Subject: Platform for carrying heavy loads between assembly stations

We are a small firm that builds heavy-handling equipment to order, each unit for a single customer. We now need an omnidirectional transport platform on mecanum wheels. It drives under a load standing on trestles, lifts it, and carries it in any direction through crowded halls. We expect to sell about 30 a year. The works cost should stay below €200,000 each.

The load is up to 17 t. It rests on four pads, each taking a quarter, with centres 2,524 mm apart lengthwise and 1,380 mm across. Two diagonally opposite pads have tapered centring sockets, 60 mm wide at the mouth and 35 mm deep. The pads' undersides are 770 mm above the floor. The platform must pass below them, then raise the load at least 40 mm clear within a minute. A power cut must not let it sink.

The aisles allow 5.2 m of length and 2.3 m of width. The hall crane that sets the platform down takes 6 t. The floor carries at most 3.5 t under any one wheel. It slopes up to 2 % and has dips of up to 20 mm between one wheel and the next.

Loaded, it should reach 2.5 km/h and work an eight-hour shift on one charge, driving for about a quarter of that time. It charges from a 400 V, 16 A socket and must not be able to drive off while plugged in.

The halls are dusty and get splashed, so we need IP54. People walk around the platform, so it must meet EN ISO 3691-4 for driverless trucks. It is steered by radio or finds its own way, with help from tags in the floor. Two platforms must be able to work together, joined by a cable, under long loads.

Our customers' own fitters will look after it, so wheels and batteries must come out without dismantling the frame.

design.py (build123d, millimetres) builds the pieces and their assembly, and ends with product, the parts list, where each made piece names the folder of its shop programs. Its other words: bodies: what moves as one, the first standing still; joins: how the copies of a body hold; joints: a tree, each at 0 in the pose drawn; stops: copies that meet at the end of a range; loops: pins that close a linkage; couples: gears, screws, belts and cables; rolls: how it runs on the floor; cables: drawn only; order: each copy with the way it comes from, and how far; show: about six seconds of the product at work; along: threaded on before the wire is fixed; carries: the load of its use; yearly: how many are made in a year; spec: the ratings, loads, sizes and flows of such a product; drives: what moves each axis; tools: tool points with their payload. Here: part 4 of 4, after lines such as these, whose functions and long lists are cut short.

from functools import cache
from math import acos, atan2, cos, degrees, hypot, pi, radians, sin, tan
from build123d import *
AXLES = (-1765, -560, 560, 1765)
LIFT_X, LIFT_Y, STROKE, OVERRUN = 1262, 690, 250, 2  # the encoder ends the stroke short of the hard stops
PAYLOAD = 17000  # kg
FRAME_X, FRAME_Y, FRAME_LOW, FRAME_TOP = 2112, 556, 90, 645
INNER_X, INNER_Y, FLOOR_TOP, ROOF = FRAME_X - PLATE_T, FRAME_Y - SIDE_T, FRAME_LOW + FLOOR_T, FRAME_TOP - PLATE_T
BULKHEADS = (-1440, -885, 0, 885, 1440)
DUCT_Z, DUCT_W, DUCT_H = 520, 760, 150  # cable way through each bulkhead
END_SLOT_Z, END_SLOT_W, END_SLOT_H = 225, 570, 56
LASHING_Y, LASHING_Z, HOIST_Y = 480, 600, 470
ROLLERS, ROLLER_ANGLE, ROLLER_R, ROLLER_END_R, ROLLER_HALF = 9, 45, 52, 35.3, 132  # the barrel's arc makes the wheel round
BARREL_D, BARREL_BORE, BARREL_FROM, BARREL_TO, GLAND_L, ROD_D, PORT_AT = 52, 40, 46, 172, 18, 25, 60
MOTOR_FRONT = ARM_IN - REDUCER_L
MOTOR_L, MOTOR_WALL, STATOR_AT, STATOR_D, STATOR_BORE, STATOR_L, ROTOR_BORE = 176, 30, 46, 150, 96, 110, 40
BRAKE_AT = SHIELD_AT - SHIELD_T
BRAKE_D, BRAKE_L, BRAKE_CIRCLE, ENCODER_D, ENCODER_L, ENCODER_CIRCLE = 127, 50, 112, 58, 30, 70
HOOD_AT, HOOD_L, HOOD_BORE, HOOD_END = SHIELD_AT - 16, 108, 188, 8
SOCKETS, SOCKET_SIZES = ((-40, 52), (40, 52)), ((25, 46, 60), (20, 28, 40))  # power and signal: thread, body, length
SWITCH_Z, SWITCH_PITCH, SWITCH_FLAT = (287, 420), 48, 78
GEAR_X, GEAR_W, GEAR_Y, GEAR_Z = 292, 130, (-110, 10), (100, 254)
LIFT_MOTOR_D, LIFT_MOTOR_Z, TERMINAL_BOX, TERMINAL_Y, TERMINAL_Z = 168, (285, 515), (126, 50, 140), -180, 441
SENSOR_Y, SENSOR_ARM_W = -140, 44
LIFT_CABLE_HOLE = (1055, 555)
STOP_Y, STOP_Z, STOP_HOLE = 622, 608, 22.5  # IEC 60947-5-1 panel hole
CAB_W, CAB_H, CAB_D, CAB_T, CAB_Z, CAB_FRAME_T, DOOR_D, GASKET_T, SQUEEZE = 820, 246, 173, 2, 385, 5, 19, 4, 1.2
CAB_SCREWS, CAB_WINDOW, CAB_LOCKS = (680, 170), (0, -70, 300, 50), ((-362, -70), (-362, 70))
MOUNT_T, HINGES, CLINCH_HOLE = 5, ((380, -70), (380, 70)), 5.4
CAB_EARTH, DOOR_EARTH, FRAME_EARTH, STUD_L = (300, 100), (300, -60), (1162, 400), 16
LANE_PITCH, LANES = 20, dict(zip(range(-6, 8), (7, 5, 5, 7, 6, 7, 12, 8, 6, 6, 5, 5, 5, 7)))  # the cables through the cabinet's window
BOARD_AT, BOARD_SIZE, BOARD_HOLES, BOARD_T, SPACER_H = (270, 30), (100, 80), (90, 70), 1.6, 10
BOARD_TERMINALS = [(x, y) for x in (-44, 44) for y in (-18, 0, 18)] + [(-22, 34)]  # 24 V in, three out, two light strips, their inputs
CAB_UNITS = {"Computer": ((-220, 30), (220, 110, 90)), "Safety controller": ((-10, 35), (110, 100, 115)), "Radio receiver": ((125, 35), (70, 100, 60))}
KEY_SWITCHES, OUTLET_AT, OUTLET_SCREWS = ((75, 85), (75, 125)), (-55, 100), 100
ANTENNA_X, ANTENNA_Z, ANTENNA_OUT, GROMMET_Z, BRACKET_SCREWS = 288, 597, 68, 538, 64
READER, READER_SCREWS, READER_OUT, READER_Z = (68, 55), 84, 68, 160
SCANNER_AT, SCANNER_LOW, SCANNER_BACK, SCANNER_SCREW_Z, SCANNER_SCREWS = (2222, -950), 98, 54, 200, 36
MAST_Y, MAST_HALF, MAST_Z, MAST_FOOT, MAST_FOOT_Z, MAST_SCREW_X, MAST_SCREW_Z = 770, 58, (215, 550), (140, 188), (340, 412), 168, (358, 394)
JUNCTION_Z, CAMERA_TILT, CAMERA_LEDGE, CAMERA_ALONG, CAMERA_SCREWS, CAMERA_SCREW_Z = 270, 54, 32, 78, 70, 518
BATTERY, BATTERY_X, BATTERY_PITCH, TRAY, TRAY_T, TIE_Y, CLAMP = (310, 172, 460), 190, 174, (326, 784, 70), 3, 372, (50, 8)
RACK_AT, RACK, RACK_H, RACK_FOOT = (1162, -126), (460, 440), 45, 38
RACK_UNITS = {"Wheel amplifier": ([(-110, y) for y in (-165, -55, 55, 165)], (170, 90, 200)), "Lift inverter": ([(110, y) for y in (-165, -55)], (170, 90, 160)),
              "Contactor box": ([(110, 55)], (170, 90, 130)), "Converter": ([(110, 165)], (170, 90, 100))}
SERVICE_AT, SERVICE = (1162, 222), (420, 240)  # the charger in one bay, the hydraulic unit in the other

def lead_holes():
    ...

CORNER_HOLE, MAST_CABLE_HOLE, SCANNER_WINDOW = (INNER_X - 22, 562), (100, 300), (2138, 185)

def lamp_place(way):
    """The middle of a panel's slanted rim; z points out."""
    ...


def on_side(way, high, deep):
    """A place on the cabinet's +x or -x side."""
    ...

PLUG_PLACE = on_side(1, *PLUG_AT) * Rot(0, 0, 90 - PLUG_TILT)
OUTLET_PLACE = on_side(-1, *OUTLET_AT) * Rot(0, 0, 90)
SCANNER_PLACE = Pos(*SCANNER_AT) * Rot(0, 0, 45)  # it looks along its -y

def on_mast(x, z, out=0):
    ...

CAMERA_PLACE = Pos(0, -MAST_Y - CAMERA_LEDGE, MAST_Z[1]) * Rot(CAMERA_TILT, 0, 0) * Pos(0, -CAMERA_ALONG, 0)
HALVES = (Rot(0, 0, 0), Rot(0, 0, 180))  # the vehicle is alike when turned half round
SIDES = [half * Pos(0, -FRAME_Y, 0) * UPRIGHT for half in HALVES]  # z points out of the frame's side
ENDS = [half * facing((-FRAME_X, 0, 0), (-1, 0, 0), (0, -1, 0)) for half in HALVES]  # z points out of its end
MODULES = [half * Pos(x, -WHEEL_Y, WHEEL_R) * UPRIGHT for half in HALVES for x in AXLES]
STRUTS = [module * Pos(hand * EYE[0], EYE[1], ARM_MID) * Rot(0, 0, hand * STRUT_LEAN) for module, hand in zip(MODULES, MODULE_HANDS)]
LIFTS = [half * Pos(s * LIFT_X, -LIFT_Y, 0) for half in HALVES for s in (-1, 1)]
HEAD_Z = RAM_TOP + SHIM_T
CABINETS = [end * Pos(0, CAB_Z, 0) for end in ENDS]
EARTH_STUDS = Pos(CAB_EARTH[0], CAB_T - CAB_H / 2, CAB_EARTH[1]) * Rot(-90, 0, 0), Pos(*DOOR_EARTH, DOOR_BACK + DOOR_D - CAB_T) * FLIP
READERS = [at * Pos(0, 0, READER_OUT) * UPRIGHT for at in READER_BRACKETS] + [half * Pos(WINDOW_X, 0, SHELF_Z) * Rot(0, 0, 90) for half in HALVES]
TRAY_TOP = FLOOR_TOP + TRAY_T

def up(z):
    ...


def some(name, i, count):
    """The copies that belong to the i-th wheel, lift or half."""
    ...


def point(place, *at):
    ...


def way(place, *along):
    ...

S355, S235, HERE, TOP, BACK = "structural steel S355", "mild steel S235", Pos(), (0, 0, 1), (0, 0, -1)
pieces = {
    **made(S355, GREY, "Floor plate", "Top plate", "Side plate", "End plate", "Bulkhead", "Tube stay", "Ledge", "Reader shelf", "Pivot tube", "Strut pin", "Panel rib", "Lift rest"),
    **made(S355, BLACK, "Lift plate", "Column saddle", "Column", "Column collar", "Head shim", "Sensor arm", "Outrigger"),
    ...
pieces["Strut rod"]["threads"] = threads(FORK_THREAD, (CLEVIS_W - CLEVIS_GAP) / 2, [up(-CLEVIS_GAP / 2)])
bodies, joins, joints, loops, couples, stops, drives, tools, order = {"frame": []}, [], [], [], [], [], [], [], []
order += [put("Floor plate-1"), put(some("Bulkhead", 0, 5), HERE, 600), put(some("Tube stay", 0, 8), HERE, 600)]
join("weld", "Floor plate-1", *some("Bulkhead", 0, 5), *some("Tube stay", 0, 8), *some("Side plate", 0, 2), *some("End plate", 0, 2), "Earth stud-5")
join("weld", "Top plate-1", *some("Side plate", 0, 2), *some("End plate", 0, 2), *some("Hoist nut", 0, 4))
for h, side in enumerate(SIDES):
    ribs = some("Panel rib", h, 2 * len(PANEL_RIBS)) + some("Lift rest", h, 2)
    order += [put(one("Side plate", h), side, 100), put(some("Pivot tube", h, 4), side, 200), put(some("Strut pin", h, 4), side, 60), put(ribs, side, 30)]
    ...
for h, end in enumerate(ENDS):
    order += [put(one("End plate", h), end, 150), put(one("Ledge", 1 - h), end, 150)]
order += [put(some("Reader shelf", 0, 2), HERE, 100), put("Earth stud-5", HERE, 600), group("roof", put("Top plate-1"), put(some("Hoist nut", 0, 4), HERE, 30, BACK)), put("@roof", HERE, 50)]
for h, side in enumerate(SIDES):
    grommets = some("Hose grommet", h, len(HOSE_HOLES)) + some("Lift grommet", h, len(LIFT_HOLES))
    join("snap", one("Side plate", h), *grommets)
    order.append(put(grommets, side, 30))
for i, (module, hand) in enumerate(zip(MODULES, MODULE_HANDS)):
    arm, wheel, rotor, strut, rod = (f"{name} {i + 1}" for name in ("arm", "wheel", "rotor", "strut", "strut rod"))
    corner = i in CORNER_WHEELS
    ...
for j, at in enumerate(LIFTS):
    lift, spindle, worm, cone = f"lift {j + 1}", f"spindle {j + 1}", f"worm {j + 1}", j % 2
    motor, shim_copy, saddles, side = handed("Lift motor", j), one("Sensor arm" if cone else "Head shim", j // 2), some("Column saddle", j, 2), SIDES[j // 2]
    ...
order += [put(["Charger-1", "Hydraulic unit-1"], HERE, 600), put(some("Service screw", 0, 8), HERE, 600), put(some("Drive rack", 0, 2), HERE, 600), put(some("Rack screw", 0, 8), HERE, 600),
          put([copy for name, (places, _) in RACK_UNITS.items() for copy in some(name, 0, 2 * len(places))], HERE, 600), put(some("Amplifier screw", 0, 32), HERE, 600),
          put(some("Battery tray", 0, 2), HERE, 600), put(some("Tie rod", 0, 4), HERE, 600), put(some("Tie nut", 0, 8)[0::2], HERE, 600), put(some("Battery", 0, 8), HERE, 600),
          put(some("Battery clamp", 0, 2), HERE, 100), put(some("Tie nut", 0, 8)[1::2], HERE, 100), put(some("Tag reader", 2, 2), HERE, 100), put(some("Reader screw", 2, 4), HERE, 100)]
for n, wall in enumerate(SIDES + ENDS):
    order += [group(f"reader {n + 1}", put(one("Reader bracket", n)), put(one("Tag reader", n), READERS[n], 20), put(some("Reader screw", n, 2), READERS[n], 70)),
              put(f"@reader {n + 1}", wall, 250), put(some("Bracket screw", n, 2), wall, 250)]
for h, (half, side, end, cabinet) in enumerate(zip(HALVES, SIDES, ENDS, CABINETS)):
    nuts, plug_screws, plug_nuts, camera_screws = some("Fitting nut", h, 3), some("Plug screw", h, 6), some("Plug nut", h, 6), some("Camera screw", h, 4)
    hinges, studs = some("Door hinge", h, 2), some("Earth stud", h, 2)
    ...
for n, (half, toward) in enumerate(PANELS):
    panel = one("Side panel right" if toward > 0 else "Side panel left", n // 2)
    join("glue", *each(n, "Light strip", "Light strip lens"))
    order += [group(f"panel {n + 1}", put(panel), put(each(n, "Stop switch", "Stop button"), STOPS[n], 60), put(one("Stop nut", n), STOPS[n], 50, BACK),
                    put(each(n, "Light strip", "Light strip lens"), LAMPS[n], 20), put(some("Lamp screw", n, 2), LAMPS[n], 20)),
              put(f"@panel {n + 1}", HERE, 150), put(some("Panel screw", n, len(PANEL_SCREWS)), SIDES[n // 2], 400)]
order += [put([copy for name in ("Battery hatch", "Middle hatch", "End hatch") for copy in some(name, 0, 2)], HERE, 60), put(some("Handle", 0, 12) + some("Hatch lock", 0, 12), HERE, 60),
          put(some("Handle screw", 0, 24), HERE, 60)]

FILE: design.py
# ---------------------------------------------------------------- cables
# Each end of the vehicle is wired alike; what follows is one end.
# 48 V, 240 Ah: four 12 V batteries in series, 50 mm2 -> isolator and 250 A fuse -> precharge and two 400 A contactors -> DC bus -> amplifiers, inverters and hydraulic unit (17 A, one end).
#     Ahead of the contactors, each on its own fuse: the converter, so that the controls can close them; the tie to the other end; the charger (100 A, one end).
# 400 V, 9 A: heavy connector at +x -> charger. Its earth goes to studs in the cabinet, on its door and on the frame. The connector at -x couples a second vehicle.
#     The two connectors are coded differently, so the mains lead fits only at +x. On mains, the charger's inhibit contact breaks the stop circuit at the contactor box: yellow cable.
# 24 V, 20 A: converter -> amplifiers and inverters (logic and brakes, 8 A), and -> switching board (6.3 A fuse) -> computer, safety controller, radio, and two light strips.
# Wheel motor (63 A, 110 A peak) and its brake: servo amplifier, orange cable of 4 x 10 mm2 and a pair. Its encoder: the same amplifier, green cable.
# Lift motor (37 A) and its brake: lift inverter, two black cables. Its absolute encoder, creep sensors and load sensor: terminal box, third cable.
# Stop buttons, scanner, key switch and radio stop: two channels of the safety controller, which opens the contactors, and over the safe fieldbus stops the other end
#     and takes the torque off; all brakes then close.
# Amplifiers and inverters: one fieldbus from the computer. Readers, camera and hydraulic valves: computer, those on the side through the junction box. Antenna: radio.
cables = []
POWER, SIGNAL, PLAIN, GREY_LEAD, BLUE, PURPLE, YELLOW, RED, EARTH = (f"{colour} rubber" for colour in ("#e0701c", "#2f8a4a", "black", "#6d7f88", "#2b8fb0", "#7a4a96", "#d8e04a", "#b02424", "#8fbf2a"))
RISER_X, CAB_LOOP, LANE_Z = INNER_X - 70, 165, (480, 515)


def cable(d, finish, *corners, place=HERE, on="frame", leaves=None):
    """A run through corners, each bent at four diameters. leaves: the moving body at its start; its first two bends then hang free."""
    points = [(place * Pos(*corner)).position for corner in corners]
    ways, legs = [(b - a).normalized() for a, b in zip(points, points[1:])], [(b - a).length for a, b in zip(points, points[1:])]
    needs = [0] + [4 * d * tan(radians(a.get_angle(b)) / 2) for a, b in zip(ways, ways[1:])] + [0]
    route = [(points[0], ways[0])]
    for k in range(1, len(ways)):
        back = needs[k] * min(1, *(0.95 * legs[j] / (needs[j] + needs[j + 1]) for j in (k - 1, k)))
        route += [(points[k] - ways[k - 1] * back, ways[k - 1]), (points[k] + ways[k] * back, ways[k])]
    route = [route[0], *route[4 if leaves else 1:], (points[-1], ways[-1])]
    cables.append({"d": d, "finish": finish, "through": [[leaves if leaves and k == 0 else on, [round(v, 2) for v in at], [round(v, 4) for v in along]] for k, (at, along) in enumerate(route)]})


def level(at, z):
    return at[0], at[1], z


def arch(d, finish, a, b, place):
    top = max(a[2], b[2]) + 5 * d
    cable(d, finish, a, level(a, top), level(b, top), b, place=place)


def both_poles(run, d, *corners, **more):
    """A red and a black core side by side."""
    for finish, s in ((RED, -1), (PLAIN, 1)):
        run(d, finish, *[(x, y + s * (d + 1) / 2, z) for x, y, z in corners], **more)


def plug_of(at, size, k, aside, floor):
    """Plug -1, 0 or 1 on top of an electric unit."""
    return at[0] + k * size[0] / 3.5 + aside, at[1] - size[1] / 6, floor + size[2]


def rack_plug(name, n, k, aside=0):
    places, size = RACK_UNITS[name]
    return plug_of((RACK_AT[0] + places[n][0], RACK_AT[1] + places[n][1]), size, k, aside, FLOOR_TOP + RACK_H)


def cab_plug(name, k, aside=0):
    return plug_of(*CAB_UNITS[name], k, aside, CAB_T + MOUNT_T)


def terminal(n):
    return BOARD_AT[0] + BOARD_TERMINALS[n][0], BOARD_AT[1] + BOARD_TERMINALS[n][1], CAB_T + MOUNT_T + SPACER_H + BOARD_T + 14


def into_cabinet(lane, plug):
    """From inside the frame through the window of the cabinet at +x, to a plug."""
    across = CAB_WINDOW[0] + LANE_PITCH * lane, CAB_WINDOW[1]
    return [point(CABINETS[1], *at) for at in (level(across, RISER_X - FRAME_X), level(across, CAB_LOOP), level(plug, CAB_LOOP), plug)]


def to_rack(lane, plug, z=DUCT_Z + 35):
    """From a plug in the rack over the corner wheels' drives."""
    y = LANE_PITCH * lane
    return plug, level(plug, z), (BULKHEADS[-1] - 60, y, z), (RISER_X - 70, y, z), (RISER_X - 70, y, CAB_Z + CAB_WINDOW[1])


def pole(k, outer, x=0, y=0):
    """The side of a battery's pole."""
    return BATTERY_X + outer * (BATTERY[0] - 70) / 2 + 13 * x, (k - 1.5) * BATTERY_PITCH + 13 * y, TRAY_TOP + BATTERY[2] + 8


def at_lift(s, inward, y, z):
    return LIFT_X - inward, s * (LIFT_Y - y), z


for i, module in enumerate(MODULES):
    arm, wall, (power_socket, signal_socket) = f"arm {i + 1}", HOOD_AT - HOOD_L + HOOD_END, SOCKETS
    for k, hole in enumerate(xy.position for xy in lead_holes()):  # three phases
        pin = power_socket[0] - 5 * (k - 1), power_socket[1] - 4 * (k - 1)
        cable(6, PLAIN, (hole.X, hole.Y, MOTOR_FRONT - STATOR_AT - STATOR_L - 8), (hole.X, hole.Y, BRAKE_AT - BRAKE_L), level(pin, wall + 12), level(pin, wall), place=module, on=arm)
    cable(4, RED, (-24, 44, BRAKE_AT - BRAKE_L), (-24, 44, BRAKE_AT - BRAKE_L - 10), (-34, 48, wall + 10), (-34, 48, wall), place=module, on=arm)
    cable(5, SIGNAL, (ENCODER_D / 2 * 0.6, ENCODER_D / 2 * 0.8, BRAKE_AT - BRAKE_L - 16), level(signal_socket, BRAKE_AT - BRAKE_L - 16), level(signal_socket, wall), place=module, on=arm)
    side, lane, z = (-1 if i < 4 else 1), (i % 4 - 1.5) * 12, DUCT_Z + (12 if i % 2 else -12)
    port, tank = point(STRUTS[i], 0, -PORT_AT, -BARREL_BORE / 2 - 15), (30 - SERVICE_AT[0] - SERVICE[0] / 2 + 50 * i, -SERVICE_AT[1] - SERVICE[1] / 2, FLOOR_TOP + 80)
    y = side * HOIST_Y + lane
    cable(10, PLAIN, port, (port[0], y, port[2]), (port[0], y, z), (tank[0], y, z), *[(tank[0], -HOIST_Y, z)] * (side > 0), (tank[0], -HOIST_Y, tank[2]), tank)  # hose of the strut
    cables[-1]["through"][0][0] = f"strut {i + 1}"

for h, half in enumerate(HALVES):
    cabinet, end, side = CABINETS[1 - h], ENDS[1], SIDES[0]
    for k in range(3):
        cable(14, PLAIN, pole(k, (-1, 1)[k % 2], y=1), pole(k + 1, (-1, 1)[k % 2], y=-1), place=half)
    for k, finish, aside in ((0, RED, -9), (3, PLAIN, 9)):
        start, plug = pole(k, 1, x=1), rack_plug("Contactor box", 0, 1, aside)
        cable(14, finish, start, (BULKHEADS[-2] + 80, *start[1:]), level(plug, start[2]), plug, place=half)
    bus = [("Contactor box", 0, -1)] + [("Wheel amplifier", n, 1) for n in (3, 2, 1, 0)], [("Contactor box", 0, -1), ("Lift inverter", 1, 0), ("Lift inverter", 0, 0)]
    fieldbus = [("Wheel amplifier", n, 0) for n in (3, 2, 1, 0)] + [("Lift inverter", n, 1) for n in (0, 1)]
    for d, chain in zip((14, 10), bus):
        for a, b in zip(chain, chain[1:]):
            both_poles(arch, d, rack_plug(*a, 9), rack_plug(*b, -9), place=half)
    for d, finish, chain, aside in ((6, SIGNAL, fieldbus, 14), (6, RED, [("Converter", 0, 1)] + fieldbus, 5), (8, POWER, [("Contactor box", 0, 0), ("Converter", 0, 0)], 0)):
        for a, b in zip(chain, chain[1:]):
            arch(d, finish, rack_plug(*a, aside), rack_plug(*b, -aside), half)
    for n, (i, s, x) in enumerate(((3, -1, AXLES[3]), (2, -1, AXLES[2]), (5, 1, AXLES[2]), (4, 1, AXLES[3]))):
        toward, bulkhead = (1, BULKHEADS[-2]) if x < RACK_AT[0] else (-1, BULKHEADS[-1])
        for k, (d, finish) in enumerate(((20, POWER), (8, SIGNAL))):
            socket, plug, y = point(MODULES[i], *SOCKETS[k], HOOD_AT - HOOD_L - SOCKET_SIZES[k][2]), rack_plug("Wheel amplifier", n, k - 1), s * 20
            cable(d, finish, socket, (socket[0], 0, socket[2]), (x + toward * 90, y, LANE_Z[k]), (bulkhead + toward * 45, y, LANE_Z[k]), level(plug, LANE_Z[k]), plug, place=half, leaves=f"arm {(i + 4 * h) % 8 + 1}")
    gland_x, gland_z, hole = GEAR_X - TERMINAL_BOX[0] / 2 - 26, TERMINAL_Z - TERMINAL_BOX[2] / 2 - 26, LIFT_X - LIFT_CABLE_HOLE[0]
    for n, s in enumerate((-1, 1)):
        for k, d, plug in ((-1, 11, (-1, -8)), (0, 7, (-1, 8)), (1, 7, (1, 0))):
            z, high, plug = TERMINAL_Z + 32 * k, LIFT_CABLE_HOLE[1] + 12 * k, rack_plug("Lift inverter", n, *plug)
            cable(d, PLAIN, *[at_lift(s, *at) for at in ((gland_x, TERMINAL_Y, z), (160 - 6 * k, TERMINAL_Y, z), (165 - 6 * k, -60, high), (hole, 50, high), (hole, 210, high))], level(plug, high), plug, place=half)
        for k, z in zip((-1, 1), SWITCH_Z):
            cable(5, GREY_LEAD, *[at_lift(s, *at) for at in ((SWITCH_PITCH / 2 + 2, -SWITCH_FLAT - 3, z), (135, -SWITCH_FLAT - 3, z), (200, -135 - 5 * k, 262 - 10 * k), (GEAR_X + 18 * k, TERMINAL_Y, 300),
                                                             (GEAR_X + 18 * k, TERMINAL_Y, gland_z))], place=half)
        lamp, (x, z) = [point(lamp_place(1), 0, 0, deep) for deep in (0, -45)], CORNER_HOLE
        cable(5, PLAIN, *[(x, -s * y, z) for x, y, z in lamp], (x - 4, s * 650, z + 4), (x - 4, s * 490, z + 4), *into_cabinet(5 * s, terminal(4 + n)), place=half)
        cable(5, PLAIN, (FRAME_X - 44, s * STOP_Y, STOP_Z), (x - 55, s * STOP_Y, STOP_Z), (x - 55, s * STOP_Y, z - 4), (x + 4, s * STOP_Y, z - 4), (x + 4, s * 490, z - 4),
              *into_cabinet(4 * s, cab_plug("Safety controller", s, -6)), place=half)
    lift, drop, coil_top, coil_low = f"lift {2 * h + 2}", SENSOR_Y + 42, 490, at_lift(-1, -70, -115, 290)
    cable(4, YELLOW, *[at_lift(-1, 0, *at) for at in ((SENSOR_Y + 27, HEAD_Z + 6), (drop, HEAD_Z + 6), (drop, coil_top))], place=half, on=lift)
    cables.append({"d": 20, "finish": YELLOW, "through": [[lift, point(half, *at_lift(-1, 0, drop - 6, coil_top)), way(half, 1, -0.1, -0.3)], ["frame", point(half, *coil_low), way(half, -0.6, 0, -1)]]})  # coiled part
    cable(7, YELLOW, coil_low, *[at_lift(-1, *at) for at in ((10, -120, 312), (170, -150, 236), (250, TERMINAL_Y, 262), (250, TERMINAL_Y, gland_z + 26))], place=half)
    scanner, (x, z) = [point(SCANNER_PLACE, 0, SCANNER_BACK + out, 246) for out in (30, 64)], SCANNER_WINDOW
    cable(7, BLUE, *scanner, (x, -700, z + 10), (x, -400, z + 10), (x + 20, -150, END_SLOT_Z), (RISER_X, -150, END_SLOT_Z), *into_cabinet(-3, cab_plug("Safety controller", 0, -6)), place=half)
    reader = [(x, READER_Z - 30, READER_OUT - 20) for x in (READER[0] / 2 + 22, 110)]
    cable(6, PURPLE, *[point(end, *at) for at in (*reader, (110, END_SLOT_Z, READER_OUT - 20), (110, END_SLOT_Z, RISER_X - FRAME_X))], *into_cabinet(3, cab_plug("Computer", 1, -14)), place=half)
    cable(6, PURPLE, *[point(READERS[4], x, -20, 30) for x in (READER[0] / 2 + 22, 110)], *into_cabinet(2, cab_plug("Computer", 1)), place=half)
    cable(5, PLAIN, *[point(end, ANTENNA_X, *at) for at in ((ANTENNA_Z - 22, ANTENNA_OUT), (GROMMET_Z, ANTENNA_OUT), (GROMMET_Z, RISER_X - FRAME_X))], *into_cabinet(6, cab_plug("Radio receiver", 1)), place=half)
    junction = lambda x, y: [point(on_mast(0, JUNCTION_Z), x, y, out) for out in (76, 36)]
    cable(6, PURPLE, *[point(side, *at) for at in (*reader, (110, JUNCTION_Z - 40, 90), (70, JUNCTION_Z - 30, 270))], *junction(0, -14), place=half)
    cable(6, PLAIN, *[point(CAMERA_PLACE, 0, y, 15) for y in (-46, -72)], *junction(0, 14), place=half)
    x, z = MAST_CABLE_HOLE
    cable(7, PLAIN, *junction(30, 14)[::-1], (x, -MAST_Y - 76, z), (x, -HOIST_Y, z), (x, -HOIST_Y, DUCT_Z), (RISER_X - 90, -HOIST_Y, DUCT_Z), *into_cabinet(-6, cab_plug("Computer", 1, 14)), place=half)
    for d, finish, lane, unit, plug in ((8, RED, 1, ("Converter", 0, 1), terminal(0)), (6, SIGNAL, -2, ("Wheel amplifier", 3, 0, -14), cab_plug("Computer", 0)),
                                        (7, YELLOW, -1, ("Contactor box", 0, -1, -12), cab_plug("Safety controller", 0, 6))):
        cable(d, finish, *to_rack(lane, rack_plug(*unit)), *into_cabinet(lane, plug)[1:], place=half)
    for a, b in ((terminal(1), cab_plug("Computer", -1)), (terminal(2), cab_plug("Safety controller", 1, 6)), (terminal(3), cab_plug("Radio receiver", 0)), (terminal(6), cab_plug("Computer", 0, 14)),
                 (cab_plug("Radio receiver", -1), cab_plug("Safety controller", -1, 6)), (cab_plug("Radio receiver", 0, 5), cab_plug("Computer", 0, 7)), (cab_plug("Safety controller", 0), cab_plug("Computer", 1, -7))):
        cable(5, PLAIN, a, level(a, CAB_LOOP - 12), level(b, CAB_LOOP - 12), b, place=cabinet)
    for start, plug in [(on_side(-1, *at) * up(-40), cab_plug("Safety controller", -1, 10 * k)) for k, at in enumerate(KEY_SWITCHES)] + [(OUTLET_PLACE, cab_plug("Computer", -1, -14))]:
        free = 65 - CAB_W / 2, *point(start, 0, 0, 0)[1:]
        cable(4, PLAIN, point(start, 0, 0, 0), free, level(free, CAB_LOOP + 12), level(plug, CAB_LOOP + 12), plug, place=cabinet)
    inlet, stud, door_stud = point(PLUG_PLACE, 0, 8, 0), *(point(at, 0, 0, STUD_L) for at in EARTH_STUDS)
    cable(4, EARTH, inlet, (stud[0], inlet[1], inlet[2]), (stud[0], stud[1] + 25, stud[2]), stud, place=cabinet)
    cable(4, EARTH, stud, (stud[0] - 30, stud[1] + 40, stud[2]), level(door_stud, door_stud[2] - 40), door_stud, place=cabinet)

TIE_Z, feed = DUCT_Z + DUCT_H / 2 - 9, rack_plug("Contactor box", 0, 0, -12)
tie = [feed, level(feed, TIE_Z), (BULKHEADS[-2] + 80, 0, TIE_Z)]
both_poles(cable, 14, *tie, *[point(HALVES[1], *at) for at in tie[::-1]])
both_poles(arch, 12, (*SERVICE_AT, FLOOR_TOP + 300), rack_plug("Contactor box", 0, 0, 12), place=HERE)
arch(5, YELLOW, (SERVICE_AT[0] - 60, SERVICE_AT[1], FLOOR_TOP + 300), point(Pos(-16, -7), *rack_plug("Contactor box", 0, -1)), HERE)  # no driving while the mains lead is in
cable(4, EARTH, (SERVICE_AT[0], SERVICE_AT[1] + SERVICE[1] / 2, FLOOR_TOP + 70), (*FRAME_EARTH, FLOOR_TOP + 70), (*FRAME_EARTH, FLOOR_TOP + STUD_L))
cable(12, PLAIN, *to_rack(0, (SERVICE_AT[0] + 60, SERVICE_AT[1], FLOOR_TOP + 130)), *into_cabinet(0, cab_plug("Computer", -1, 14))[1:], place=HALVES[1])  # valves and pressure sensors
coupling, host = point(PLUG_PLACE, 0, 0, 0), cab_plug("Computer", -1, 7)
cable(6, PLAIN, coupling, (CAB_W / 2 - 70, *coupling[1:]), (CAB_W / 2 - 70, coupling[1], CAB_LOOP - 12), level(host, CAB_LOOP - 12), host, place=CABINETS[0])
arch(8, POWER, (SERVICE_AT[0] - 140, SERVICE_AT[1], FLOOR_TOP + 330), rack_plug("Contactor box", 0, -1), HALVES[1])
inlet = [point(CABINETS[1] * PLUG_PLACE, 0, 0, deep) for deep in (-60, 0)]
cable(12, PLAIN, *to_rack(0, (SERVICE_AT[0] + 140, SERVICE_AT[1], FLOOR_TOP + 300)), (inlet[0][0], 0, CAB_Z + CAB_WINDOW[1]), *inlet)  # mains to the charger
link = [(BULKHEADS[-2], HOIST_Y, DUCT_Z), (RISER_X - 90, HOIST_Y, DUCT_Z), *into_cabinet(7, cab_plug("Computer", 0, -14))]
cable(7, SIGNAL, *[point(HALVES[1], *at) for at in link[:1:-1]], (90 - RISER_X, HOIST_Y, DUCT_Z), *link[1:])  # between the two computers

product = {
    "name": "OmniMove E575 mecanum transport platform",
    "yearly": 30,
    "pieces": pieces,
    "bodies": bodies,
    "joins": joins,
    "joints": joints,
    "loops": loops,
    "couples": couples,
    "stops": stops,
    "drives": drives,
    "tools": tools,
    "rolls": {"along": [1, 0, 0], "wheels": [[f"wheel {i + 1}", *some("Tread", i, ROLLERS)] for i in range(len(MODULES))]},
    "carries": [{"on": some("Lift head", 0, len(LIFTS)), "newtons": round(PAYLOAD * 9.81)}],
    "cables": cables,
    "order": order,
    "show": [{"move": {"roll": 900}, "seconds": 2}, {"move": {f"lift {j + 1}": STROKE for j in range(len(LIFTS))}, "seconds": 1.5},
             {"move": {"roll": 0}, "seconds": 2}, {"move": {f"lift {j + 1}": 0 for j in range(len(LIFTS))}, "seconds": 1.5}],
    "spec": {"size": [4620, 2050, None], "grams": 5200000, "volts": 48, "ip": 54, "run_hours": 8},
}
